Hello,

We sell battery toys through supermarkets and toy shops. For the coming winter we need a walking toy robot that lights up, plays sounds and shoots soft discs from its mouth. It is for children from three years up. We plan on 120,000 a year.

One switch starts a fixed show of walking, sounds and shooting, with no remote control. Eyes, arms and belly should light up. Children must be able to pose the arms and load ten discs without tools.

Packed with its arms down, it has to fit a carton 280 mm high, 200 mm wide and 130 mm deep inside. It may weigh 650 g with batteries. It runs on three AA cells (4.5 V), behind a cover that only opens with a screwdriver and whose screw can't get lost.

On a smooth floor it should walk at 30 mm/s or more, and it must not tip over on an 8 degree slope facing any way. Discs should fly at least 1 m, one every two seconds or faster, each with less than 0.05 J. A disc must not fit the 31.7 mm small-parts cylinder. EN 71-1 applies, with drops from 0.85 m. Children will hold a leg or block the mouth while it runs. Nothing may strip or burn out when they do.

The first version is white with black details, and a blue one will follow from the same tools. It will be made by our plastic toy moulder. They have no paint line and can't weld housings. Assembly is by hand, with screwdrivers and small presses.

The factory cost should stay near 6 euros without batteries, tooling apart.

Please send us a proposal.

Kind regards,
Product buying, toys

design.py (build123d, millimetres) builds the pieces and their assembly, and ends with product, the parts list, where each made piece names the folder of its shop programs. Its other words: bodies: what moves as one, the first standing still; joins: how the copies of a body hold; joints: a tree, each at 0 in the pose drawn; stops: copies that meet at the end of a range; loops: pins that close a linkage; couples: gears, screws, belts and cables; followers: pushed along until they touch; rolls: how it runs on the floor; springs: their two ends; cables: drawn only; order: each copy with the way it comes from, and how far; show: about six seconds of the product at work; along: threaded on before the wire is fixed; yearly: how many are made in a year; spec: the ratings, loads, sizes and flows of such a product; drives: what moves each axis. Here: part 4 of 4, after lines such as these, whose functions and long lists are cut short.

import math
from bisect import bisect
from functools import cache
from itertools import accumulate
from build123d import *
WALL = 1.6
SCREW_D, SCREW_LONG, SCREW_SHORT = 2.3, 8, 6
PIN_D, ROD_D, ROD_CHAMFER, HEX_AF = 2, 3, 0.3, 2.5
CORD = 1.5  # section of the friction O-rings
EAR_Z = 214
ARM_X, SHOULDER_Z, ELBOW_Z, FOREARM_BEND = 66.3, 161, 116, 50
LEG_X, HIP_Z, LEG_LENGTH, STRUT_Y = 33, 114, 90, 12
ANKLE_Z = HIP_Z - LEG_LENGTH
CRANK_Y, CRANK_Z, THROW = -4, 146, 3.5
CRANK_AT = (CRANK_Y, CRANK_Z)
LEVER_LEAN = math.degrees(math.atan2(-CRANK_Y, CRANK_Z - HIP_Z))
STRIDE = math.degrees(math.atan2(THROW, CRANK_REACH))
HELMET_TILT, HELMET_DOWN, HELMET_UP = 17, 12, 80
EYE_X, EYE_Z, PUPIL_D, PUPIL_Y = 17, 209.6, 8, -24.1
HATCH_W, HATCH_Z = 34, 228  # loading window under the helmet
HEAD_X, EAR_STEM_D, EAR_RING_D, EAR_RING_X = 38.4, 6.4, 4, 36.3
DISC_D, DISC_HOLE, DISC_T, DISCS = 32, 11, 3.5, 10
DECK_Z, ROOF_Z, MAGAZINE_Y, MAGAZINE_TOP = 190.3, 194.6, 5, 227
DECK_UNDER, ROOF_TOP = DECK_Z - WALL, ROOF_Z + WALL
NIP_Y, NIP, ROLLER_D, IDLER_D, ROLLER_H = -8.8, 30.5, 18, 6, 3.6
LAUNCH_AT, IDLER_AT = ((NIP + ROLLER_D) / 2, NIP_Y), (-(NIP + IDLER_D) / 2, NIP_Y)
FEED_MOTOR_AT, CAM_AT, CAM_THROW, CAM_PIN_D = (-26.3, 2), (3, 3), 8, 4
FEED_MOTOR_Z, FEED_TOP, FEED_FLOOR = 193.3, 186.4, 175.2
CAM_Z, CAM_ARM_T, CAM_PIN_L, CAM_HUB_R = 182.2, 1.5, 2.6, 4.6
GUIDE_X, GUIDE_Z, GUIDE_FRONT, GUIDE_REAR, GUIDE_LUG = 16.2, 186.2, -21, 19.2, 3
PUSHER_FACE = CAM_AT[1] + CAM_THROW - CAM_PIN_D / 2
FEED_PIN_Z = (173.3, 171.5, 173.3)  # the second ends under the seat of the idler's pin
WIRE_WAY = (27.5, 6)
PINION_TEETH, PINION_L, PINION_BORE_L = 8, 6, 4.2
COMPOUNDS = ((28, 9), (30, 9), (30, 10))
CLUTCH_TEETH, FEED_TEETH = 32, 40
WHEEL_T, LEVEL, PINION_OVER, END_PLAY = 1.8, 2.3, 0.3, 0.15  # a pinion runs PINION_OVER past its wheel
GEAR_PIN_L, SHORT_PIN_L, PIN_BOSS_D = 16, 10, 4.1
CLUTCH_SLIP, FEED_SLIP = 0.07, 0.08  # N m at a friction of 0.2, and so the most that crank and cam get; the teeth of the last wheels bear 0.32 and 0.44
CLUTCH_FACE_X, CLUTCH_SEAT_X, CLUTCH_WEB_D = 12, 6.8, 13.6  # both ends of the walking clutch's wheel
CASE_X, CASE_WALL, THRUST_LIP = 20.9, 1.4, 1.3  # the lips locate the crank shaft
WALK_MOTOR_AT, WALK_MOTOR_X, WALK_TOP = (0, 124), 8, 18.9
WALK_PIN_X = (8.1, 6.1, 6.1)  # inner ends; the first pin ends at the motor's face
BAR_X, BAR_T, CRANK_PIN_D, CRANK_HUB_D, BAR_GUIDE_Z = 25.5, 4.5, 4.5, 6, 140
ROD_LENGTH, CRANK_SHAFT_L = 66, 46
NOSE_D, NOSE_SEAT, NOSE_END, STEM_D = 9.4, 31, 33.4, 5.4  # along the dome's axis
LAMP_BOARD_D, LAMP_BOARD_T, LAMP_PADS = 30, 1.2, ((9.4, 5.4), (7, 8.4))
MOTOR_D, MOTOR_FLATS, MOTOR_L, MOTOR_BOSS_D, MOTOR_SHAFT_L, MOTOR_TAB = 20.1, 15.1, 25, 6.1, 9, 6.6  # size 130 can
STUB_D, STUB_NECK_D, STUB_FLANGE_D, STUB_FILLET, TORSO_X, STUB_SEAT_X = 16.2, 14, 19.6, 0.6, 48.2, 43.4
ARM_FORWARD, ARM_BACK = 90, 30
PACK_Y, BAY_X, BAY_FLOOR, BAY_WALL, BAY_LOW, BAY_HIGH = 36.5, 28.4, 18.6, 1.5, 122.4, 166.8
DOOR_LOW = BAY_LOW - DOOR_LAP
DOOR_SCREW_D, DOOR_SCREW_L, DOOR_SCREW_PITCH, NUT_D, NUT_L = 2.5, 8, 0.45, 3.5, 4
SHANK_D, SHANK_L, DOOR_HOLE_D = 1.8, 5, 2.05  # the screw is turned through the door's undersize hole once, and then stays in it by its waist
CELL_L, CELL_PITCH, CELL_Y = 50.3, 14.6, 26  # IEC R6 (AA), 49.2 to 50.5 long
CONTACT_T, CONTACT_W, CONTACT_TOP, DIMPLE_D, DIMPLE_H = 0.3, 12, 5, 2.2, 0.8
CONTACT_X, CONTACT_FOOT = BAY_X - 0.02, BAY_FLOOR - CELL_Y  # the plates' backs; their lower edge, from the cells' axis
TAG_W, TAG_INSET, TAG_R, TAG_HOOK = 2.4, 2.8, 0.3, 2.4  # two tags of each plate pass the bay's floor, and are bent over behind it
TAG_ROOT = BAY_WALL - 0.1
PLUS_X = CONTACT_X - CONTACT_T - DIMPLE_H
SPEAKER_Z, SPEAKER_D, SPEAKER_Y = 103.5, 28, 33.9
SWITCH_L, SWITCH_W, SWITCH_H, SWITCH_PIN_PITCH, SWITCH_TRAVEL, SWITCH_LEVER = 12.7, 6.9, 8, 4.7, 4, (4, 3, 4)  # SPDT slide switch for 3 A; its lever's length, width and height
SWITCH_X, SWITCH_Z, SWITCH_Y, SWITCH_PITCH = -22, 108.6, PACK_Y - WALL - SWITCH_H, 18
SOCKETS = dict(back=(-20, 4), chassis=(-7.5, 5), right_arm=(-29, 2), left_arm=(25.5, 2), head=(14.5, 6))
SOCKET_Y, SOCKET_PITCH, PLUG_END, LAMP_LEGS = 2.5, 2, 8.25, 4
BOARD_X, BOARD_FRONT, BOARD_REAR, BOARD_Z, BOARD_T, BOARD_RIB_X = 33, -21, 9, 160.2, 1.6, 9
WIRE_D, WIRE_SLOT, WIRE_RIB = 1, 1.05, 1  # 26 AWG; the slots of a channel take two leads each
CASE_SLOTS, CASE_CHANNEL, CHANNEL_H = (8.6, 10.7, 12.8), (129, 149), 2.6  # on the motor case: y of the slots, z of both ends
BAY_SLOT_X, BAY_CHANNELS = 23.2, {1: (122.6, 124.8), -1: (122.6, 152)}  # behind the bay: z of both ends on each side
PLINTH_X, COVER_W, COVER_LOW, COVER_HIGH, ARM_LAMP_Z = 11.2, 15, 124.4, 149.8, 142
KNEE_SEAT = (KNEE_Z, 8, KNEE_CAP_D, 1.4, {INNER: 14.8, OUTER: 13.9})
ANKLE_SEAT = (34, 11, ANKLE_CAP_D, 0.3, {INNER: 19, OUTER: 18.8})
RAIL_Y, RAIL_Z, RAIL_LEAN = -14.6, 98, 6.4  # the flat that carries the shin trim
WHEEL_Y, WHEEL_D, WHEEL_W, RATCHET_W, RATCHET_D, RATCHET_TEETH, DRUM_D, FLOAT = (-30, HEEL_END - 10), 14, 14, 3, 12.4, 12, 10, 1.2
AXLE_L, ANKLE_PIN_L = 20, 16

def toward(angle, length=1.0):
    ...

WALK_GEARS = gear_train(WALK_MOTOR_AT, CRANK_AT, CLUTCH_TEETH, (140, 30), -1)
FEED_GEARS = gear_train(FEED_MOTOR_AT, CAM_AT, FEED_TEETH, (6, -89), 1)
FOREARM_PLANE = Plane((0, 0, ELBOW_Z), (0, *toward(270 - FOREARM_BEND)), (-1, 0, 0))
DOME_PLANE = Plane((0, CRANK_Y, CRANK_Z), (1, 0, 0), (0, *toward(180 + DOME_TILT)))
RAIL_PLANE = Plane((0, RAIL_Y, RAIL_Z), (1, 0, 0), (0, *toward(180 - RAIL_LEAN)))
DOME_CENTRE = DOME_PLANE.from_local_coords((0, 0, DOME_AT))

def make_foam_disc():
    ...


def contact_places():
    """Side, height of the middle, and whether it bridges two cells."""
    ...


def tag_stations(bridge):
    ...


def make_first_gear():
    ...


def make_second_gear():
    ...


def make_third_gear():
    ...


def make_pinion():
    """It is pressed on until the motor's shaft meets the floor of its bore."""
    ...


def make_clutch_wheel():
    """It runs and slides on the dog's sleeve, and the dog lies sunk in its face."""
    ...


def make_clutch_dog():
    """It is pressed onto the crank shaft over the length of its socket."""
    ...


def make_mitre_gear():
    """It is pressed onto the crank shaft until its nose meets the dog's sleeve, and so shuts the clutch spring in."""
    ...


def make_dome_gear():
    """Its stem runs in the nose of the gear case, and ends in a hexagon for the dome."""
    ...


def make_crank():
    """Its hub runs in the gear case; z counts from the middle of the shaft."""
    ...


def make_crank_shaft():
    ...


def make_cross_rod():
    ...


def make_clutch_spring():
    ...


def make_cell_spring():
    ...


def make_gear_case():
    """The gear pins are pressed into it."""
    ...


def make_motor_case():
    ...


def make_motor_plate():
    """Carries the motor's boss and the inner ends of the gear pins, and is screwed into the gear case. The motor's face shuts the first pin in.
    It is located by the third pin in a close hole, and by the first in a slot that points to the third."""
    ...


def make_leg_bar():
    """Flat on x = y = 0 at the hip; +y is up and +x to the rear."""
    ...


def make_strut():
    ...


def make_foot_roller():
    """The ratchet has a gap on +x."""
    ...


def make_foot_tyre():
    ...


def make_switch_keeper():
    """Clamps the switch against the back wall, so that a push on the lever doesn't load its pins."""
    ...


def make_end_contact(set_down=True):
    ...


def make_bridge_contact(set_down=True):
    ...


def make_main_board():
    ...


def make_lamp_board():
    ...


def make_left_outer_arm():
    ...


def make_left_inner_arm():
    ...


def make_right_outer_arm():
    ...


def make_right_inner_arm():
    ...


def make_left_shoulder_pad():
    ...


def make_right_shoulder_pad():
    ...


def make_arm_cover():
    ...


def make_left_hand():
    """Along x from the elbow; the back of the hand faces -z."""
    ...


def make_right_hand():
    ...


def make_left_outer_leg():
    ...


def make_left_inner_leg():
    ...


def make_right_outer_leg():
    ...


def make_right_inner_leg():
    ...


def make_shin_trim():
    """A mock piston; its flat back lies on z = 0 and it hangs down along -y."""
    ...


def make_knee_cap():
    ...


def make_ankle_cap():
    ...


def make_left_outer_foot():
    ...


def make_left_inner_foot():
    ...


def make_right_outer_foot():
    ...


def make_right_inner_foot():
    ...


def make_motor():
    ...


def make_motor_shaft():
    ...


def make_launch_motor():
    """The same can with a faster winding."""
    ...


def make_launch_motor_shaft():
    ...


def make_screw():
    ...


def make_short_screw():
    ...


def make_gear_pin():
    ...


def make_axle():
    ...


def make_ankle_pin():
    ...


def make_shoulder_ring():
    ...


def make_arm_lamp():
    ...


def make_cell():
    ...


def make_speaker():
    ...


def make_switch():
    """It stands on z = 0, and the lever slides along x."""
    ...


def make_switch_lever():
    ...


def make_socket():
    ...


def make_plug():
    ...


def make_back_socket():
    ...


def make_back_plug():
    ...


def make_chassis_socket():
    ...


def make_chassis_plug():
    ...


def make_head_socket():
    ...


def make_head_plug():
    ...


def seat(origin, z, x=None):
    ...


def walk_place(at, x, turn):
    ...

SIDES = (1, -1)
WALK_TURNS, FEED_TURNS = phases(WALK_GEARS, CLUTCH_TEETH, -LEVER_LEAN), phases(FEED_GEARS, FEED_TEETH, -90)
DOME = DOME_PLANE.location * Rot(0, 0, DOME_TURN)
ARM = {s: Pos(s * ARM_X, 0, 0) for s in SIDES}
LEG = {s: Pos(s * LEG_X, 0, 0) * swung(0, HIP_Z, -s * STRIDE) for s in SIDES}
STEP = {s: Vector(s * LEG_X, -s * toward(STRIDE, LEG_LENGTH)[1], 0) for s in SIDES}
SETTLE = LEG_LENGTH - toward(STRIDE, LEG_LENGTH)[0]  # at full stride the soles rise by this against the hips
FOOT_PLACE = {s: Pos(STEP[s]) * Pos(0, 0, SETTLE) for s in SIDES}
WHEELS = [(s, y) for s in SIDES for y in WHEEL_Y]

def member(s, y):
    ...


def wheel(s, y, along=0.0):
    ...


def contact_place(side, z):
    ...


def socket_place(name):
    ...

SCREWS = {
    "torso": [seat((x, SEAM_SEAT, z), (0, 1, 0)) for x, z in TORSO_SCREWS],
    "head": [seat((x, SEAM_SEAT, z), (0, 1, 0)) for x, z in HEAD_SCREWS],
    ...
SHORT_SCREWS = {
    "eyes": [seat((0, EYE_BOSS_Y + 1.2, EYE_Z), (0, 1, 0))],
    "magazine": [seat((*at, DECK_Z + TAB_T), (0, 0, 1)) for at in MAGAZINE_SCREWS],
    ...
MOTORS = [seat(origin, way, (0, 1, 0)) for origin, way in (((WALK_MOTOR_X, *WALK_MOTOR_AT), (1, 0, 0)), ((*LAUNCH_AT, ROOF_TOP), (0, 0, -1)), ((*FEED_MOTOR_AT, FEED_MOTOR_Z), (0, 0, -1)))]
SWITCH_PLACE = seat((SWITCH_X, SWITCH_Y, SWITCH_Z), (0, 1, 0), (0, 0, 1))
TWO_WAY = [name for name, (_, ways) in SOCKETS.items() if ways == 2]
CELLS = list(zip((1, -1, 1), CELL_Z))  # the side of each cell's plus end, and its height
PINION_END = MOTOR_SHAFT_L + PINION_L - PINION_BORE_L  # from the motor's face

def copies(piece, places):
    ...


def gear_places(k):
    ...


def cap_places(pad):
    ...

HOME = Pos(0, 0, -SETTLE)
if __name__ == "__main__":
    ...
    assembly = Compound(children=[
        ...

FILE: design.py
        *copies(make_foam_disc(), [Pos(0, MAGAZINE_Y, DECK_Z + k * DISC_T) for k in range(DISCS)]),  # Foam disc
        *copies(make_motor(), MOTORS[::2]),  # Motor
        *copies(make_motor_shaft(), MOTORS[::2]),  # Motor shaft
        HOME * MOTORS[1] * make_launch_motor(),  # Launch motor-1
        HOME * MOTORS[1] * make_launch_motor_shaft(),  # Launch motor shaft-1
        *copies(make_pinion(), [walk_place(WALK_MOTOR_AT, WALK_MOTOR_X + PINION_END, WALK_TURNS[0]), Pos(*FEED_MOTOR_AT, FEED_MOTOR_Z - PINION_END) * Rot(0, 0, -FEED_TURNS[0])]),  # Pinion
        *copies(make_first_gear(), gear_places(1)),  # First gear
        *copies(make_second_gear(), gear_places(2)),  # Second gear
        *copies(make_third_gear(), gear_places(3)),  # Third gear
        *copies(make_gear_pin(), [*(seat((x, *at), (1, 0, 0)) for at, x in zip(WALK_GEARS[1:4], WALK_PIN_X)), *(Pos(*at, z) for at, z in zip(FEED_GEARS[1:4], FEED_PIN_Z))]),  # Gear pin
        HOME * make_gear_case(),  # Gear case-1
        HOME * make_motor_case(),  # Motor case-1
        HOME * make_motor_plate(),  # Motor plate-1
        HOME * walk_place(CRANK_AT, CRANK_SHAFT_L / 2, -LEVER_LEAN) * make_crank_shaft(),  # Crank shaft-1
        HOME * walk_place(CRANK_AT, CLUTCH_FACE_X, -LEVER_LEAN) * make_clutch_wheel(),  # Clutch wheel-1
        HOME * walk_place(CRANK_AT, CLUTCH_FACE_X, -LEVER_LEAN) * make_clutch_dog(),  # Clutch dog-1
        HOME * walk_place(CRANK_AT, CLUTCH_SEAT_X, 0) * make_clutch_spring(),  # Clutch spring-1
        HOME * walk_place(CRANK_AT, 0, -LEVER_LEAN) * make_mitre_gear(),  # Mitre gear-1
        HOME * DOME * make_dome_gear(),  # Dome gear-1
        *copies(make_crank(), [seat((0, *CRANK_AT), (s, 0, 0), (0, *toward(LEVER_LEAN, s))) for s in SIDES]),  # Crank
        *copies(make_cross_rod(), [seat((-ROD_LENGTH / 2, y, HIP_Z), (1, 0, 0)) for y in (0, STRUT_Y)]),  # Cross rod
        HOME * DOME_PLANE.offset(NOSE_SEAT).location * make_lamp_board(),  # Lamp board-1
        HOME * Pos(0, 0, BOARD_Z) * make_main_board(),  # Main board-1
        *copies(make_socket(), map(socket_place, TWO_WAY)),  # Socket
        *copies(make_plug(), map(socket_place, TWO_WAY)),  # Plug
        HOME * socket_place("back") * make_back_socket(),  # Back socket-1
        HOME * socket_place("back") * make_back_plug(),  # Back plug-1
        HOME * socket_place("chassis") * make_chassis_socket(),  # Chassis socket-1
        HOME * socket_place("chassis") * make_chassis_plug(),  # Chassis plug-1
        HOME * socket_place("head") * make_head_socket(),  # Head socket-1
        HOME * socket_place("head") * make_head_plug(),  # Head plug-1
        HOME * seat((0, SPEAKER_Y, SPEAKER_Z), (0, 1, 0), (-1, 0, 0)) * make_speaker(),  # Speaker-1
        HOME * SWITCH_PLACE * make_switch(),  # Switch-1
        HOME * SWITCH_PLACE * make_switch_lever(),  # Switch lever-1
        HOME * SWITCH_PLACE * make_switch_keeper(),  # Switch keeper-1
        *copies(make_end_contact(), [contact_place(s, z) for s, z, bridge in contact_places() if not bridge]),  # End contact
        *copies(make_bridge_contact(), [contact_place(s, z) for s, z, bridge in contact_places() if bridge]),  # Bridge contact
        *copies(make_cell_spring(), [seat((-s * (CONTACT_X - CONTACT_T), CELL_Y, z), (s, 0, 0)) for s, z in CELLS]),  # Cell spring
        *copies(make_cell(), [seat((s * (PLUS_X - CELL_L), CELL_Y, z), (s, 0, 0)) for s, z in CELLS]),  # Cell
        HOME * ARM[1] * make_left_outer_arm(),  # Left outer arm-1
        HOME * ARM[1] * make_left_inner_arm(),  # Left inner arm-1
        HOME * ARM[1] * make_left_shoulder_pad(),  # Left shoulder pad-1
        HOME * ARM[1] * FOREARM_PLANE.location * make_left_hand(),  # Left hand-1
        HOME * ARM[-1] * make_right_outer_arm(),  # Right outer arm-1
        HOME * ARM[-1] * make_right_inner_arm(),  # Right inner arm-1
        HOME * ARM[-1] * make_right_shoulder_pad(),  # Right shoulder pad-1
        HOME * ARM[-1] * FOREARM_PLANE.location * make_right_hand(),  # Right hand-1
        *copies(make_arm_cover(), [ARM[s] * Rot(0, 0, 90 - 90 * s) for s in SIDES]),  # Arm cover
        *copies(make_arm_lamp(), [ARM[s] * seat((s * (PLINTH_X - WALL - 1), 0, ARM_LAMP_Z), (s, 0, 0), (0, 1, 0)) for s in SIDES]),  # Arm lamp
        *copies(make_shoulder_ring(), [seat((s * (TORSO_X - 2.4), 0, SHOULDER_Z), (s, 0, 0)) for s in SIDES]),  # Shoulder ring
        *copies(make_leg_bar(), [member(s, 0) for s in SIDES]),  # Leg bar
        *copies(make_strut(), [member(s, STRUT_Y) for s in SIDES]),  # Strut
        HOME * LEG[1] * make_left_outer_leg(),  # Left outer leg-1
        HOME * LEG[1] * make_left_inner_leg(),  # Left inner leg-1
        HOME * LEG[-1] * make_right_outer_leg(),  # Right outer leg-1
        HOME * LEG[-1] * make_right_inner_leg(),  # Right inner leg-1
        *copies(make_shin_trim(), [LEG[s] * RAIL_PLANE.location for s in SIDES]),  # Shin trim
        *copies(make_knee_cap(), cap_places(KNEE_SEAT)),  # Knee cap
        *copies(make_ankle_cap(), cap_places(ANKLE_SEAT)),  # Ankle cap
        HOME * FOOT_PLACE[1] * make_left_outer_foot(),  # Left outer foot-1
        HOME * FOOT_PLACE[1] * make_left_inner_foot(),  # Left inner foot-1
        HOME * FOOT_PLACE[-1] * make_right_outer_foot(),  # Right outer foot-1
        HOME * FOOT_PLACE[-1] * make_right_inner_foot(),  # Right inner foot-1
        *copies(make_ankle_pin(), [FOOT_PLACE[s] * seat((s * (BAR_X + BAR_T / 2 - LEG_X - ANKLE_PIN_L / 2), y, ANKLE_Z), (s, 0, 0)) for s in SIDES for y in (0, STRUT_Y)]),  # Ankle pin
        *copies(make_foot_roller(), [wheel(s, y) for s, y in WHEELS]),  # Foot roller
        *copies(make_foot_tyre(), [wheel(s, y, RATCHET_W) for s, y in WHEELS]),  # Foot tyre
        *copies(make_axle(), [wheel(s, y, (WHEEL_W - AXLE_L) / 2) for s, y in WHEELS]),  # Axle
        *copies(make_screw(), [place for group in SCREWS.values() for place in group]),  # Screw
        *copies(make_short_screw(), [place for group in SHORT_SCREWS.values() for place in group]),  # Short screw
    ])


# ======== The product
YEARLY = 120000
WHITE, BLACK, GREY, NATURAL = "#f3f4f6 plastic", "#121318 plastic", "#50535e plastic", "#e9e4d4 plastic"
HAND = {1: "left", -1: "right"}
X, Y, Z = Vector(1, 0, 0), Vector(0, 1, 0), Vector(0, 0, 1)
MOTOR = "small brushed DC motor 130, 3.7 V, 13000 rpm"
LAUNCH_MOTOR, LAUNCH_WINDING = "small brushed DC motor 130, 3.7 V, 16250 rpm, marked end cap", 1.25  # its speed against the other motors'
SWITCH = "slide switch SPDT, 12.7 x 6.9, 4 mm travel, lever 4"
MOTOR_RATED, MOTOR_STALL, MOTOR_RPM, STAGE_EFFICIENCY = 0.0007, 0.0037, 10000, 0.9
STAGES = ("rotor", "first gear", "second gear", "third gear")
SPRUNG_PLATES = ("Bridge contact-1", "Bridge contact-2", "End contact-2")
LOST_MOTION = 5.5  # of each stroke, before a foot's rollers lock


def at(x, y, z):
    return [round(x, 3), round(y, 3), round(z - SETTLE, 3)]


def made(material, finish, *names, **words):
    return {name: {"folder": name.lower().replace(" ", "_"), "material": material, "finish": finish, **words} for name in names}


def pairs(*names):
    return [f"{side.title()} {name}" for name in names for side in HAND.values()]


def screws(group, table=SCREWS, name="Screw"):
    keys = [key for key, places in table.items() for _ in places]
    return [f"{name}-{k}" for k, key in enumerate(keys, 1) if key == group]


def short_screws(group):
    return screws(group, SHORT_SCREWS, "Short screw")


def numbered(name, *numbers):
    return [f"{name}-{k}" for k in numbers]


def connectors(part):
    return [*numbered(part.title(), *range(1, len(TWO_WAY) + 1)), f"Head {part}-1", f"Chassis {part}-1", f"Back {part}-1"]


def put(copies, way=None, travel=40, **words):
    return {"put": [copies] if isinstance(copies, str) else copies, **({"from": way, "travel": travel} if way else {}), **words}


def group(name, *steps):
    return {"group": name, "steps": list(steps)}


def hinge(name, on, place, axis, **words):
    return {"name": name, "type": "hinge", "on": on, "moves": name, "at": at(*place), "axis": axis, **words}


def slide(name, on, place, axis, travel, **words):
    return {**hinge(name, on, place, axis, **words), "type": "slide", "range": [0, travel]}


def reduction(output_teeth):
    """Each stage from the motor on: the teeth of its pinion and of its wheel."""
    return list(zip((PINION_TEETH, *(p for _, p in COMPOUNDS)), (*(w for w, _ in COMPOUNDS), output_teeth)))


def drive(joint, motor, stages=(), name="Motor", winding=1):
    ratio = math.prod(wheel / pinion for pinion, wheel in stages)
    gain = ratio * STAGE_EFFICIENCY ** len(stages)
    return {"joint": joint, "by": [f"{name}-{motor}", f"{name} shaft-{motor}"], "rated": round(MOTOR_RATED * gain, 4), "peak": round(MOTOR_STALL * winding * gain, 4), "speed": round(6 * MOTOR_RPM * winding / ratio)}


bodies = {"torso": [], "helmet": ["Helmet-1", "Crown panel-1", "Ear cap-1", "Ear cap-2"],
          "crank": ["Crank shaft-1", "Clutch wheel-1", "Clutch dog-1", "Clutch spring-1", "Mitre gear-1", "Crank-1", "Crank-2"],
          "dome": ["Dome gear-1", "Dome-1", *screws("dome")], "launch roller": ["Launch motor shaft-1", "Launch roller-1", "Launch tyre-1"], "idler": ["Idler-1"],
          "feed cam": ["Feed wheel-1", "Feed cam-1", "Thrust washer-1", "Cam spring-1", "Washer-1", *short_screws("feed cam")],
          "pusher": ["Pusher-1"], "disc": ["Foam disc-1"], "stack": numbered("Foam disc", *range(2, DISCS + 1)),
          "switch": ["Switch lever-1"]}
joints = [
    hinge("helmet", "torso", (0, 0, EAR_Z), -X, range=[-HELMET_DOWN, HELMET_UP], holds_by=["Ear ring-1", "Ear cap-1"]),
    hinge("crank", "torso", (0, *CRANK_AT), X),
    hinge("dome", "torso", DOME_CENTRE, DOME_PLANE.z_dir),
    hinge("launch roller", "torso", (*LAUNCH_AT, DECK_Z + ROLLER_H / 2), Z),
    hinge("idler", "torso", (*IDLER_AT, DECK_Z + ROLLER_H / 2), Z),
    hinge("feed cam", "torso", (*CAM_AT, CAM_Z), Z),
    slide("pusher", "torso", (GUIDE_X, PUSHER_FACE, GUIDE_Z), -Y, 2 * CAM_THROW),
    slide("disc", "torso", (0, MAGAZINE_Y, DECK_Z + DISC_T / 2), -Y, 140, loose=True),
    slide("stack", "torso", (0, MAGAZINE_Y, DECK_Z + 2 * DISC_T), -Z, DISC_T, after={"disc": 140}, lifts_off=True, holds_by=["Foam disc-2", "Foam disc-1"]),
    slide("switch", "torso", (SWITCH_X, SWITCH_Y, SWITCH_Z), Z, SWITCH_TRAVEL, holds_by=["Switch-1", "Switch lever-1"]),
]
stops = [{"joint": "helmet", "at": -HELMET_DOWN, "between": ["Helmet-1", "Face shell-1"]}, {"joint": "helmet", "at": HELMET_UP, "between": ["Helmet-1", "Rear head-1"]}]
couples = [{"follows": "dome", "drive": "crank", "ratio": 1, "between": ["Dome gear-1", "Mitre gear-1"]}]
loops, rollers, limb_steps = [], [], {}
joins = [
    *([trim + "-1", "Front torso-1", "stake"] for trim in ("Badge", *pairs("chest strip", "side insert"))),
    ["Arch-1", "Front torso-1", "glue"], ["Bezel-1", "Arch-1", "glue"], ["Speaker-1", "Rear torso-1", "glue"], ["Lamp board-1", "Gear case-1", "glue"],
    *([copy, "Helmet-1", "glue"] for copy in bodies["helmet"][1:]), *([copy, "Eye cups-1", "glue"] for copy in numbered("Eye lamp", 1, 2)),
    ["Launch roller-1", "Launch motor shaft-1", "press"], ["Launch tyre-1", "Launch roller-1", "press"], ["Door insert-1", "Rear torso-1", "press"],
    *([copy, "Crank shaft-1", "press"] for copy in ("Crank-1", "Crank-2", "Clutch dog-1", "Mitre gear-1")),
    *([f"Gear pin-{k}", "Gear case-1" if k < 4 else "Feed plate-1", "press"] for k in range(1, 7)),
    *([f"Cell spring-{k}", plate, "solder"] for k, plate in enumerate(SPRUNG_PLATES, 1)),
    *([f"Foam disc-{k + 1}", f"Foam disc-{k}", "rests"] for k in range(2, DISCS)),
    *([copy, "Main board-1", "solder"] for copy in connectors("socket")),
    *([*pair, "press"] for pair in zip(connectors("plug"), connectors("socket"))),
]

for n, (train, motor, output, wheel_copy, teeth, axis, places) in enumerate((
        ("walk", 1, "crank", "Clutch wheel-1", CLUTCH_TEETH, X, [(WALK_TOP - LEVEL, *c) for c in WALK_GEARS]),
        ("feed", 2, "feed cam", "Feed wheel-1", FEED_TEETH, Z, [(*c, FEED_TOP - LEVEL) for c in FEED_GEARS])), 1):
    shafts = [f"{train} {stage}" for stage in STAGES] + [output]
    gears = [f"Pinion-{n}", *(f"{stage.capitalize()}-{n}" for stage in STAGES[1:]), wheel_copy]
    for k, (small, large) in reversed(list(enumerate(reduction(teeth)))):
        bodies[shafts[k]] = [gears[k]] + [f"Motor shaft-{motor}"] * (k == 0)
        joints.append(hinge(shafts[k], "torso", places[k], axis))
        couples.append({"follows": shafts[k], "drive": shafts[k + 1], "ratio": -large / small, "between": gears[k:k + 2]})
    joins.append([gears[0], f"Motor shaft-{motor}", "press"])

for n, (s, side) in enumerate(HAND.items(), 1):
    arm, leg, strut, foot = (f"{side} {link}" for link in ("arm", "leg", "strut", "foot"))
    own = lambda name: f"{side.title()} {name}-1"
    ankle_pins, outer_caps, inner_caps = numbered("Ankle pin", 2 * n - 1, 2 * n), *([f"{cap} cap-{k}" for cap in ("Knee", "Ankle")] for k in (3 * n - 2, n + 1))
    bodies[arm] = [*map(own, ("outer arm", "inner arm", "shoulder pad", "hand")), f"Arm cover-{n}", f"Arm lamp-{n}", f"Shoulder ring-{n}", *screws(("arm", s))]
    bodies[leg] = [f"Leg bar-{n}", own("outer leg"), own("inner leg"), f"Shin trim-{n}", *outer_caps, *inner_caps, *screws(("leg", s))]
    bodies[strut] = [f"Strut-{n}"]
    bodies[foot] = [own("outer foot"), own("inner foot"), *ankle_pins, *screws(("foot", s))]
    x, swing = s * (BAR_X + BAR_T / 2), sorted((0, 2 * s * STRIDE))
    joints += [hinge(arm, "torso", (s * TORSO_X, 0, SHOULDER_Z), -X, range=[-ARM_BACK, ARM_FORWARD], holds_by=[f"Shoulder ring-{n}", "Front torso-1"]),
               hinge(leg, "torso", (x, 0, HIP_Z), X, range=swing), hinge(strut, "torso", (x, STRUT_Y, HIP_Z), X, range=swing),
               hinge(foot, leg, (x, STEP[s].Y, ANKLE_Z + SETTLE), -X, range=swing)]
    stops += [{"joint": arm, "at": angle, "between": [own("inner arm"), shell]} for angle, shell in ((ARM_FORWARD, "Front torso-1"), (-ARM_BACK, "Rear torso-1"))]
    crank_pin = Vector(x, *CRANK_AT) + Vector(0, *toward(LEVER_LEAN, s * THROW))
    loops += [{"between": [leg, "crank"], "type": "slot", "at": at(*crank_pin), "axis": X, "along": (crank_pin - Vector(x, 0, HIP_Z)).normalized()},
              {"between": [strut, foot], "at": at(x, STEP[s].Y + STRUT_Y, ANKLE_Z + SETTLE), "axis": X}]
    joins += [[own("shoulder pad"), own("outer arm"), "glue"], [f"Arm cover-{n}", own("outer arm"), "glue"], [f"Arm lamp-{n}", own("outer arm"), "glue"], [f"Shin trim-{n}", own("outer leg"), "glue"],
              *([cap, own("outer leg"), "glue"] for cap in outer_caps), *([cap, own("inner leg"), "glue"] for cap in inner_caps)]
    roller_steps, out = [], s * X
    for k, (end, y) in enumerate(zip(("toe", "heel"), WHEEL_Y), 2 * n - 1):
        axle, roller, place = f"{side} {end} axle", f"{side} {end} roller", (s * LEG_X, STEP[s].Y + y, WHEEL_D / 2 + SETTLE)
        bodies[axle], bodies[roller] = [f"Axle-{k}"], [f"Foot roller-{k}", f"Foot tyre-{k}"]
        joints += [slide(axle, foot, place, -Y, FLOAT), hinge(roller, axle, place, X)]
        joins.append([f"Foot tyre-{k}", f"Foot roller-{k}", "press"])
        rollers.append([roller, f"Foot tyre-{k}"])
        roller_steps += [group(roller, put(f"Foot roller-{k}"), put(f"Foot tyre-{k}", out, 15)), put(f"Axle-{k}", -out), put("@" + roller, -out)]
    lean = Vector(0, *toward(180 - RAIL_LEAN - s * STRIDE))
    limb_steps[s] = [
        group(leg, put(own("outer foot")), put(ankle_pins, -out), put([f"Leg bar-{n}", f"Strut-{n}"], -out), *roller_steps, put(own("inner foot"), -out), put(screws(("foot", s)), -out),
              put(own("outer leg"), out), put(own("inner leg"), -out), put(screws(("leg", s)), -out), put(outer_caps, out, 10), put(inner_caps, -out, 10), put(f"Shin trim-{n}", lean, 15)),
        group(arm, put(own("outer arm")), put(f"Arm lamp-{n}", -out, 25), put(own("hand"), -out), put(own("inner arm"), -out), put(screws(("arm", s)), -out),
              put(own("shoulder pad"), Z), put(f"Arm cover-{n}", out, 15), put(f"Shoulder ring-{n}", -out, 15))]

motor_groups = [group("walk motor", put(["Motor-1", "Motor shaft-1"]), put("Pinion-1", X, 12)), group("launch motor", put(["Launch motor-1", "Launch motor shaft-1"])),
                group("feed motor", put(["Motor-2", "Motor shaft-2"]), put("Pinion-2", -Z, 12))]
helmet_way, dome_way = Vector(0, *toward(180 - HELMET_TILT)), DOME_PLANE.z_dir
order = [
    *motor_groups,
    group("clutch", put("Crank shaft-1"), put("Clutch dog-1", X, 25), put("Clutch wheel-1", -X), put("Clutch spring-1", -X)),
    *limb_steps[1], *limb_steps[-1],
    group("chassis", put("Gear case-1"), put(numbered("Gear pin", 1, 2, 3), -X), *(put(f"{stage.capitalize()}-1", -X, 50) for stage in STAGES[1:]),
          put("@clutch", -X, 60), put("Crank-1", X, 15), put("Motor plate-1", -X, 50), put(short_screws("motor plate"), -X),
          put("Dome gear-1", -X), put("Mitre gear-1", -X), put("@walk motor", -X, 50), put("Motor case-1", -X), put(screws("case"), -X), put("Crank-2", -X, 15),
          put(numbered("Cross rod", 1, 2), -X, 70), put("Lamp board-1", dome_way, 15), put("Dome-1", dome_way), put(screws("dome"), dome_way), put("@left leg", X), put("@right leg", -X)),
    group("feed gears", put("Feed plate-1"), put(numbered("Gear pin", 4, 5, 6), Z, 20),
          *(put(copy, Z, 20) for copy in ("Feed wheel-1", "Third gear-2", "Second gear-2", "First gear-2", "Feed cam-1")),
          *(put(copy, -Z, 15) for copy in ("Thrust washer-1", "Cam spring-1", "Washer-1", *short_screws("feed cam")))),
    group("launch roller", put("Launch roller-1"), put("Launch tyre-1", Z, 10)),
    group("magazine", put("Magazine-1"), put("@launch motor", Z), put("@launch roller", -Z, 15)),
    group("launcher", put("Deck-1"), put("Pusher-1", -Z, 20), put("Feed spring-1", -Z, 20), put("Guide rod-1", -Y, 60), put("@feed motor", Z), put("@feed gears", -Z, 25), put(screws("feed"), -Z, 15),
          put("Short pin-1", Z, 15), put("Idler-1", Z, 15), put("@magazine", Z, 50), put(short_screws("magazine"), Z, 50)),
    group("eyes", put("Eye cups-1"), put(numbered("Eye lamp", 1, 2), Y, 15)),
    group("helmet", put("Helmet-1"), put("Crown panel-1", helmet_way)),
    group("head", put("Face shell-1"), put("Eye lenses-1", Y), put("@eyes", Y), put(short_screws("eyes"), Y), put("@launcher", Y, 60), put(numbered("Ear ring", 1, 2), Y, 15),
          put("Rear head-1", Y), put(screws("head"), Y),
          *(put(f"Foam disc-{k + 1}", path=[Z * (HATCH_Z + 0.3 - DECK_Z - k * DISC_T), -60 * Y]) for k in range(DISCS)),
          put("@helmet", helmet_way, 60), put("Ear cap-1", X, 15), put("Ear cap-2", -X, 15)),
    group("main board", put("Main board-1"), put(connectors("socket"), Z, 10)),
    *(group(f"sprung plate {k}", put(plate), put(f"Cell spring-{k}", s * X, 10)) for k, (plate, (s, _)) in enumerate(zip(SPRUNG_PLATES, CELLS), 1)),
    group("back", put("Rear torso-1"), put("Door insert-1", Y, 10), *(put(plate, Y, 25) for plate in ("End contact-1", *(f"@sprung plate {k}" for k in (1, 2, 3)))),
          put("Speaker-1", -Y), put(["Switch-1", "Switch lever-1"], -Y),
          put("Switch keeper-1", -Y), put(short_screws("switch"), -Y)),
    put("Front torso-1"), put([trim + "-1" for trim in ("Badge", *pairs("chest strip", "side insert"))], -Y, 35), put("Arch-1", Y, 60), put("Bezel-1", Y, 60),
    put("@chassis", Y, 90), put("@main board", Y, 50), put("@head", Y, 60), put("@left arm", Y), put("@right arm", Y),
    put(connectors("plug"), Y, 10), put("@back", Y, 60), put(screws("torso"), Y),  # the back stands beside the front on its service loop until its plug is in
    *(put(f"Cell-{k}", Y, 25) for k in (1, 2, 3)), put("Battery door-1", path=[Vector(0, *toward(75, 2)), 20 * Y], turn={"at": at(0, PACK_Y, DOOR_LOW), "axis": -X, "angle": 15}),
    put("Door screw-1", Y, 15),
]


def socket_pin(name, k):
    x, ways = SOCKETS[name]
    return x - SOCKET_PITCH * (k - (ways + 1) / 2), SOCKET_Y


def wire(colour, points, arm=None, start=None):
    """Points beyond the torso's side ride on the arm."""
    points = [Vector(p) for p in points]
    runs = [(b - a).normalized() for a, b in zip(points, points[1:])]
    ways = [start or runs[0], *((a + b).normalized() for a, b in zip(runs, runs[1:])), runs[-1]]
    return {"d": WIRE_D, "finish": colour + " plastic", "through": [[arm if arm and abs(p.X) > TORSO_X else "torso", at(*p), [round(v, 3) for v in way]] for p, way in zip(points, ways)]}


def lead(name, k, way, colour, arm=None):
    """From pin k of a plug, along its way to a terminal."""
    x, y = socket_pin(name, k)
    return wire(colour, [(x, y + PLUG_END, PLUG_Z), *way], arm, Y)


def head_lead(k, end, colour):
    x, near, aside = socket_pin("head", k)[0], WIRE_WAY[1] + (k - 3.5) * 0.7, 0.9 * (k % 2 - 0.5)
    bow = [(x, SOCKET_Y + PLUG_END + toward(angle, 3.3)[0], PLUG_Z + 3.3 + toward(angle, 3.3)[1]) for angle in (-45, 0, 45)]
    neck = [(19.4, near, 174.4), (20.8, near, 179), (25.4, near, 183.4), *((WIRE_WAY[0], near, z) for z in (DECK_UNDER, DECK_Z + 10))]
    return lead("head", k, [*bow, *(Vector(p) + aside * X for p in neck), *end], colour)


def case_lead(name, k, slot, layer, end, colour):
    """Over the board's edge and down a slot of the motor case's channel."""
    x, y, down = socket_pin(name, k)[0], CASE_SLOTS[slot], -CASE_X - WIRE_D * (layer + 0.5)
    over = [(x, SOCKET_Y + PLUG_END + 3, PLUG_Z - 1.4), (min(x, (x + 2 * down) / 3), 14.2, BOARD_Z - 0.8 - 0.3 * layer), (down, (y + 14) / 2, 155)]
    return lead(name, k, [*over, *((down, y, z) for z in CASE_CHANNEL[::-1]), *end], colour)


def back_lead(k, end, colour):
    """Its service loop lies behind the gearbox, and lets the back stand 80 off."""
    slot, layer = divmod(k + 1, 2)
    shift = Vector(0, layer, slot - 1.5) * WIRE_D
    loop = ((-21.6, 15, 120.6), (-17, 19, 118.4), (0, 18.6, 116), (9, 18.6, 112.6), (12, 19, 105.6), (8, 20, 100), (0, 21, 99))
    return case_lead("back", k, slot, layer, [*(Vector(p) + shift for p in loop), *end], colour)


def motor_tab(motor, side):
    return (MOTORS[motor] * Pos(side * MOTOR_TAB, 0, -MOTOR_L - 2.6)).position


def eye_leg(side, pole):
    return Vector(side * EYE_X, PUPIL_Y + 1 + LAMP_LEGS, EYE_Z + 1.2 * pole)


def contact_tag(k):
    """The back of the lower tag of a contact plate."""
    side, z, bridge = contact_places()[k]
    return Vector(side * (CONTACT_X + TAG_R + TAG_HOOK / 2), BAY_FLOOR - TAG_ROOT - TAG_R - CONTACT_T, z + tag_stations(bridge)[0])


def bay_run(side):
    """From a channel behind the bay, round the bay's lower edge."""
    x, y = side * BAY_SLOT_X, BAY_FLOOR - BAY_WALL - WIRE_D / 2
    return [*((x, y, z) for z in BAY_CHANNELS[side][::-1]), (x - side * 0.4, y + 1.4, 119.4), (side * 20.4, 21.4, 118.4)]


def switch_tab(k):
    return (SWITCH_PLACE * Pos(SWITCH_PIN_PITCH * k, 0, -3)).position

# Supply: one rail of 4.5 V from three AA cells. Plus runs from the end contact through the slide switch, which is the stop control,
#   to pin 1 of plug "back", the polarity guard Q5 and a 1.5 A resettable fuse; minus runs to pin 2. All wires are 26 AWG, the plugs bear 2 A.
# Motors (2.8 ohm; 0.45 A running, 1.2 A starting or stalled on fresh cells): each has a MOSFET with diode and 100 nF, and a resettable fuse
#   that holds 0.5 A and trips at 1 A. Walking: Q1, pins 4-5 of plug "chassis". Launch and feed: Q2 and Q3, pins 1-2 and 3-4 of plug "head".
#   The launch motor has 1.8 ohm, and takes 0.56 A while a disc passes and 1.6 A starting or stalled on fresh cells.
# Lamps (0.1 A): Q4; the eyes on pins 5-6 of "head", the belly on pins 1-2 of "chassis" (pin 3 is empty), the arms on "left_arm" and "right_arm".
# The mask-programmed voice chip U1 (2 to 5.5 V, fed through a diode with 100 uF) runs the cycle; amplifier U2 drives the speaker (0.13 A) on pins 3-4 of "back".
#   The chip walks or shoots, never both, and starts one motor at a time with the sound off: 0.7 A walking, 1.25 A shooting, 1.9 A for the moment of a start.
#   It starts the launch motor before the feed, runs it for 12 s at most and rests it for 30 s before each run.
POLES = ((1, 1, "red"), (2, -1, "black"))
PLUG_Z = BOARD_Z + BOARD_T + 2.35
BEHIND_MAGAZINE = ((24, 16, 207), (10, 25.4, 211), (-10, 25.4, 214), (-21, 17.5, 219.6))
OVER_MOTOR = ((25, 6, 215), (21, 1.4, 223), (16.6, -8.6, 223.6), (13.6, -15, 218))
OVER_CASE = ((-2.6, 14.6, 162.4), (-0.6, 12.6, 159.4), (0.4, 6, 159.1), (1, -10, 159.1), (3, -17.4, 155), (6, -18.6, 146), (9, -22, 139))
cables = [
    wire("red", [contact_tag(0), (27, 15.6, 127.6), (24.4, 16, 127), *bay_run(1), (12, 23.4, 117), (-11, 22.4, 110.4), (-18.4, 20.4, 108.6), switch_tab(0)]),
    back_lead(1, [(-9, 21, 103), (-15, 20, 111), (-19, 20.4, 113.3), switch_tab(1)], "red"),
    back_lead(2, [(-7, 24, 103), (-13, 23.6, 114), *bay_run(-1)[::-1], (-24.2, 16, 155), (-27, 15.6, 156.4), contact_tag(3)], "black"),
    *(back_lead(2 + k, [(1.3 * pole - 4, 24.6, 103), (1.3 * pole - 2, 26.4, 109), (1.3 * pole, SPEAKER_Y - 3.8, SPEAKER_Z + 8.9)], "yellow") for k, pole, _ in POLES),
    case_lead("chassis", 4, 0, 0, [(-21.6, 7.6, 125.6), motor_tab(0, 1)], "red"),
    case_lead("chassis", 5, 0, 1, [(-22.2, 5, 126.4), (-21.8, -3, 125.4), motor_tab(0, -1)], "blue"),
    *(lead("chassis", k, [*(Vector(p) + 0.6 * pole * X for p in OVER_CASE), *(DOME_PLANE.from_local_coords((*LAMP_PADS[k - 1], NOSE_SEAT - back)) for back in (4, 0))], colour) for k, pole, colour in POLES),
    *(lead(f"{side}_arm", k, [(socket_pin(f"{side}_arm", k)[0] + 1.4 * s, 14 - 0.6 * s * pole, PLUG_Z - 0.4),
                              *((s * x, y - 0.6 * s * pole, z) for x, y, z in ((33.6, 13.4, 163), (36.4, 7, 162), (38, 1.6, 161.2), (42, 0, SHOULDER_Z), (52, 0, SHOULDER_Z), (59.6, 0, 158.6), (63, 0, 151), (65.6, 0, 144))),
                              (s * (ARM_X + PLINTH_X - WALL - 1 - LAMP_LEGS), -1.2 * s * pole, ARM_LAMP_Z)], colour, f"{side} arm") for s, side in HAND.items() for k, pole, colour in POLES),
    head_lead(1, [(27.4, 4.6, 218), (26.4, 2, 223), motor_tab(1, 1)], "red"),
    head_lead(2, [(28, 5.6, 219), (26.8, 0, 225), (25.6, -9, 225.4), motor_tab(1, -1)], "blue"),
    head_lead(3, [*BEHIND_MAGAZINE, motor_tab(2, 1)], "red"),
    head_lead(4, [*(Vector(p) + Z for p in BEHIND_MAGAZINE), (-23.4, 8, 222.6), (-23.8, 0, 222.6), motor_tab(2, -1)], "green"),
    *(head_lead(4 + k, [*(Vector(p) + (0.5 * pole, 0, 0.4 * pole) for p in OVER_MOTOR), eye_leg(1, pole) + (-3, 1.6, 2.4), eye_leg(1, pole)], colour) for k, pole, colour in POLES),
    *(wire(colour, [eye_leg(1, pole), *(eye_leg(s, pole) + (-6 * s, 2.2, 0) for s in SIDES), eye_leg(-1, pole)]) for _, pole, colour in POLES),
]

product = {
    "name": "Disc-shooting light-up walking robot",
    "yearly": YEARLY,
    "pieces": {
        **made("ABS", WHITE, "Front torso", "Rear torso", "Bezel", "Battery door", "Face shell", "Rear head", "Helmet", *pairs("outer arm", "inner arm", "hand", "outer leg", "inner leg")),
        **made("PA6-GF30", WHITE, "Leg bar", "Strut", "Switch keeper"),
        **made("ABS", BLACK, "Arch", "Crown panel", "Ear cap", "Shin trim", "Knee cap", "Ankle cap", *pairs("shoulder pad", "outer foot", "inner foot"), "Deck", "Magazine", "Feed plate", "Gear case", "Motor case", "Motor plate"),
        **made("ABS", BLACK, "Badge", *pairs("chest strip", "side insert"), set=True),
        **made("ABS", GREY, "Eye cups"),
        **made("PC", "clear", "Dome", "Eye lenses", "Arm cover"),
        **made("acetal (POM)", NATURAL, "Pinion", "First gear", "Second gear", "Third gear", "Clutch wheel", "Clutch dog", "Mitre gear", "Dome gear", "Crank", "Feed wheel", "Feed cam", "Pusher", "Foot roller"),
        **made("acetal (POM)", BLACK, "Launch roller", "Idler"),
        **made("TPE", "black rubber", "Launch tyre", "Foot tyre"),
        **made("foam", BLACK, "Foam disc"),
        **made("steel C45", "steel", "Crank shaft"),
        **made("cold-heading steel C10C", "steel", "Cross rod", "Guide rod"),
        **made("spring steel", "steel", "Clutch spring", "Cam spring", "Feed spring"),
        **made("spring steel", "nickel", "Cell spring"),
        **made("steel DC01", "nickel", "End contact", "Bridge contact", set=True),
        **made("FR4", "green", "Main board"), **made("FR4", "black", "Lamp board"),
        "Motor": {"bought": MOTOR, "material": "steel", "finish": "zinc steel", "grams": 16.6},
        "Motor shaft": {"bought": MOTOR, "material": "steel", "finish": "steel", "grams": 0.3},
        "Launch motor": {"bought": LAUNCH_MOTOR, "material": "steel", "finish": "zinc steel", "grams": 16.6},
        "Launch motor shaft": {"bought": LAUNCH_MOTOR, "material": "steel", "finish": "steel", "grams": 0.3},
        "Speaker": {"bought": "mylar cone speaker 28 mm, 32 ohm, 0.25 W", "material": "steel", "finish": "zinc steel", "grams": 5.5},
        "Switch": {"bought": SWITCH, "material": "steel", "finish": "zinc steel", "grams": 1.54},
        "Switch lever": {"bought": SWITCH, "material": "pom", "finish": BLACK, "grams": 0.3},
        "Eye lamp": {"bought": "red LED 8 mm, low dome, 2 V 20 mA", "material": "acrylic", "finish": "#b0101c plastic", "grams": 0.3},
        "Arm lamp": {"bought": "red and green flashing LED 3 mm, 2.2 V 20 mA", "material": "acrylic", "finish": "clear", "grams": 0.1},
        **{name: {"bought": f"JST PH {part}, {ways} ways, 2 A", "material": "PA6", "finish": NATURAL, "grams": 0.08 * ways}
           for name, part, ways in (("Socket", "socket", 2), ("Plug", "plug", 2), ("Back socket", "socket", 4), ("Back plug", "plug", 4),
                                    ("Chassis socket", "socket", 5), ("Chassis plug", "plug", 5), ("Head socket", "socket", 6), ("Head plug", "plug", 6))},
        "Cell": {"bought": "CELL AA"}, "Washer": {"bought": "ISO7089 M2.5"}, "Thrust washer": {"bought": "ISO7089 M4"},
        "Door screw": {"bought": f"captive pan head screw M{DOOR_SCREW_D} x {DOOR_SCREW_L} with a waisted shank", "material": "steel", "finish": "zinc steel", "grams": 0.45,
                       "threads": [{"male": True, "d": DOOR_SCREW_D, "pitch": DOOR_SCREW_PITCH, "from": [0, 0, -SHANK_L], "to": [0, 0, -DOOR_SCREW_L]}]},
        "Door insert": {"bought": f"INSERT M{DOOR_SCREW_D}x{NUT_L}"},
        "Screw": {"bought": f"TAPPING {SCREW_D}x{SCREW_LONG}"}, "Short screw": {"bought": f"TAPPING {SCREW_D}x{SCREW_SHORT}"},
        "Gear pin": {"bought": f"ISO2338 {PIN_D}x{GEAR_PIN_L}"}, "Short pin": {"bought": f"ISO2338 {PIN_D}x{SHORT_PIN_L}"},
        "Axle": {"bought": f"ISO2338 {PIN_D}x{AXLE_L}"}, "Ankle pin": {"bought": f"ISO2338 {ROD_D}x{ANKLE_PIN_L}"},
        "Shoulder ring": {"bought": f"ORING {STUB_NECK_D}x{CORD}"}, "Ear ring": {"bought": f"ORING {EAR_RING_D}x{CORD}"},
    },
    "bodies": bodies,
    "joins": joins,
    "joints": joints,
    "stops": stops,
    "loops": loops,
    "couples": couples,
    "followers": [{"joint": "pusher", "between": ["Pusher-1", "Feed cam-1"], "toward": -1}],
    "springs": [{"copy": "Feed spring-1", "from": ["torso", at(GUIDE_X, GUIDE_FRONT, GUIDE_Z)], "to": ["pusher", at(GUIDE_X, PUSHER_FACE - WALL, GUIDE_Z)]}],
    "rolls": {"along": -Y, "wheels": rollers},
    "drives": [{**drive("crank", 1, reduction(CLUTCH_TEETH)), "peak": CLUTCH_SLIP}, drive("launch roller", 1, name="Launch motor", winding=LAUNCH_WINDING), {**drive("feed cam", 2, reduction(FEED_TEETH)), "peak": FEED_SLIP}],
    "cables": cables,
    "order": order,
    "show": [{"move": {"switch": SWITCH_TRAVEL}, "seconds": 0.3}, {"light": True, "seconds": 0.3},
             {"move": {"crank": 720, "roll": 4 * (2 * abs(STEP[1].Y) - LOST_MOTION)}, "seconds": 2, "steady": True},
             {"move": {"left arm": 75, "right arm": 40, "launch roller": 1440}, "seconds": 0.8},
             {"move": {"feed cam": 180, "disc": 2 * CAM_THROW, "launch roller": 2880}, "seconds": 0.6, "steady": True},
             {"move": {"feed cam": 360, "disc": 140, "launch roller": 4320, "idler": -720}, "seconds": 0.6, "steady": True},
             {"move": {"stack": DISC_T}, "seconds": 0.2}, {"move": {"helmet": HELMET_UP, "left arm": 0, "right arm": 0}, "seconds": 1}, {"move": {"helmet": 0}, "seconds": 0.6}],
    "spec": {"size": [175, None, 250], "grams": 480, "volts": 4.5},
}
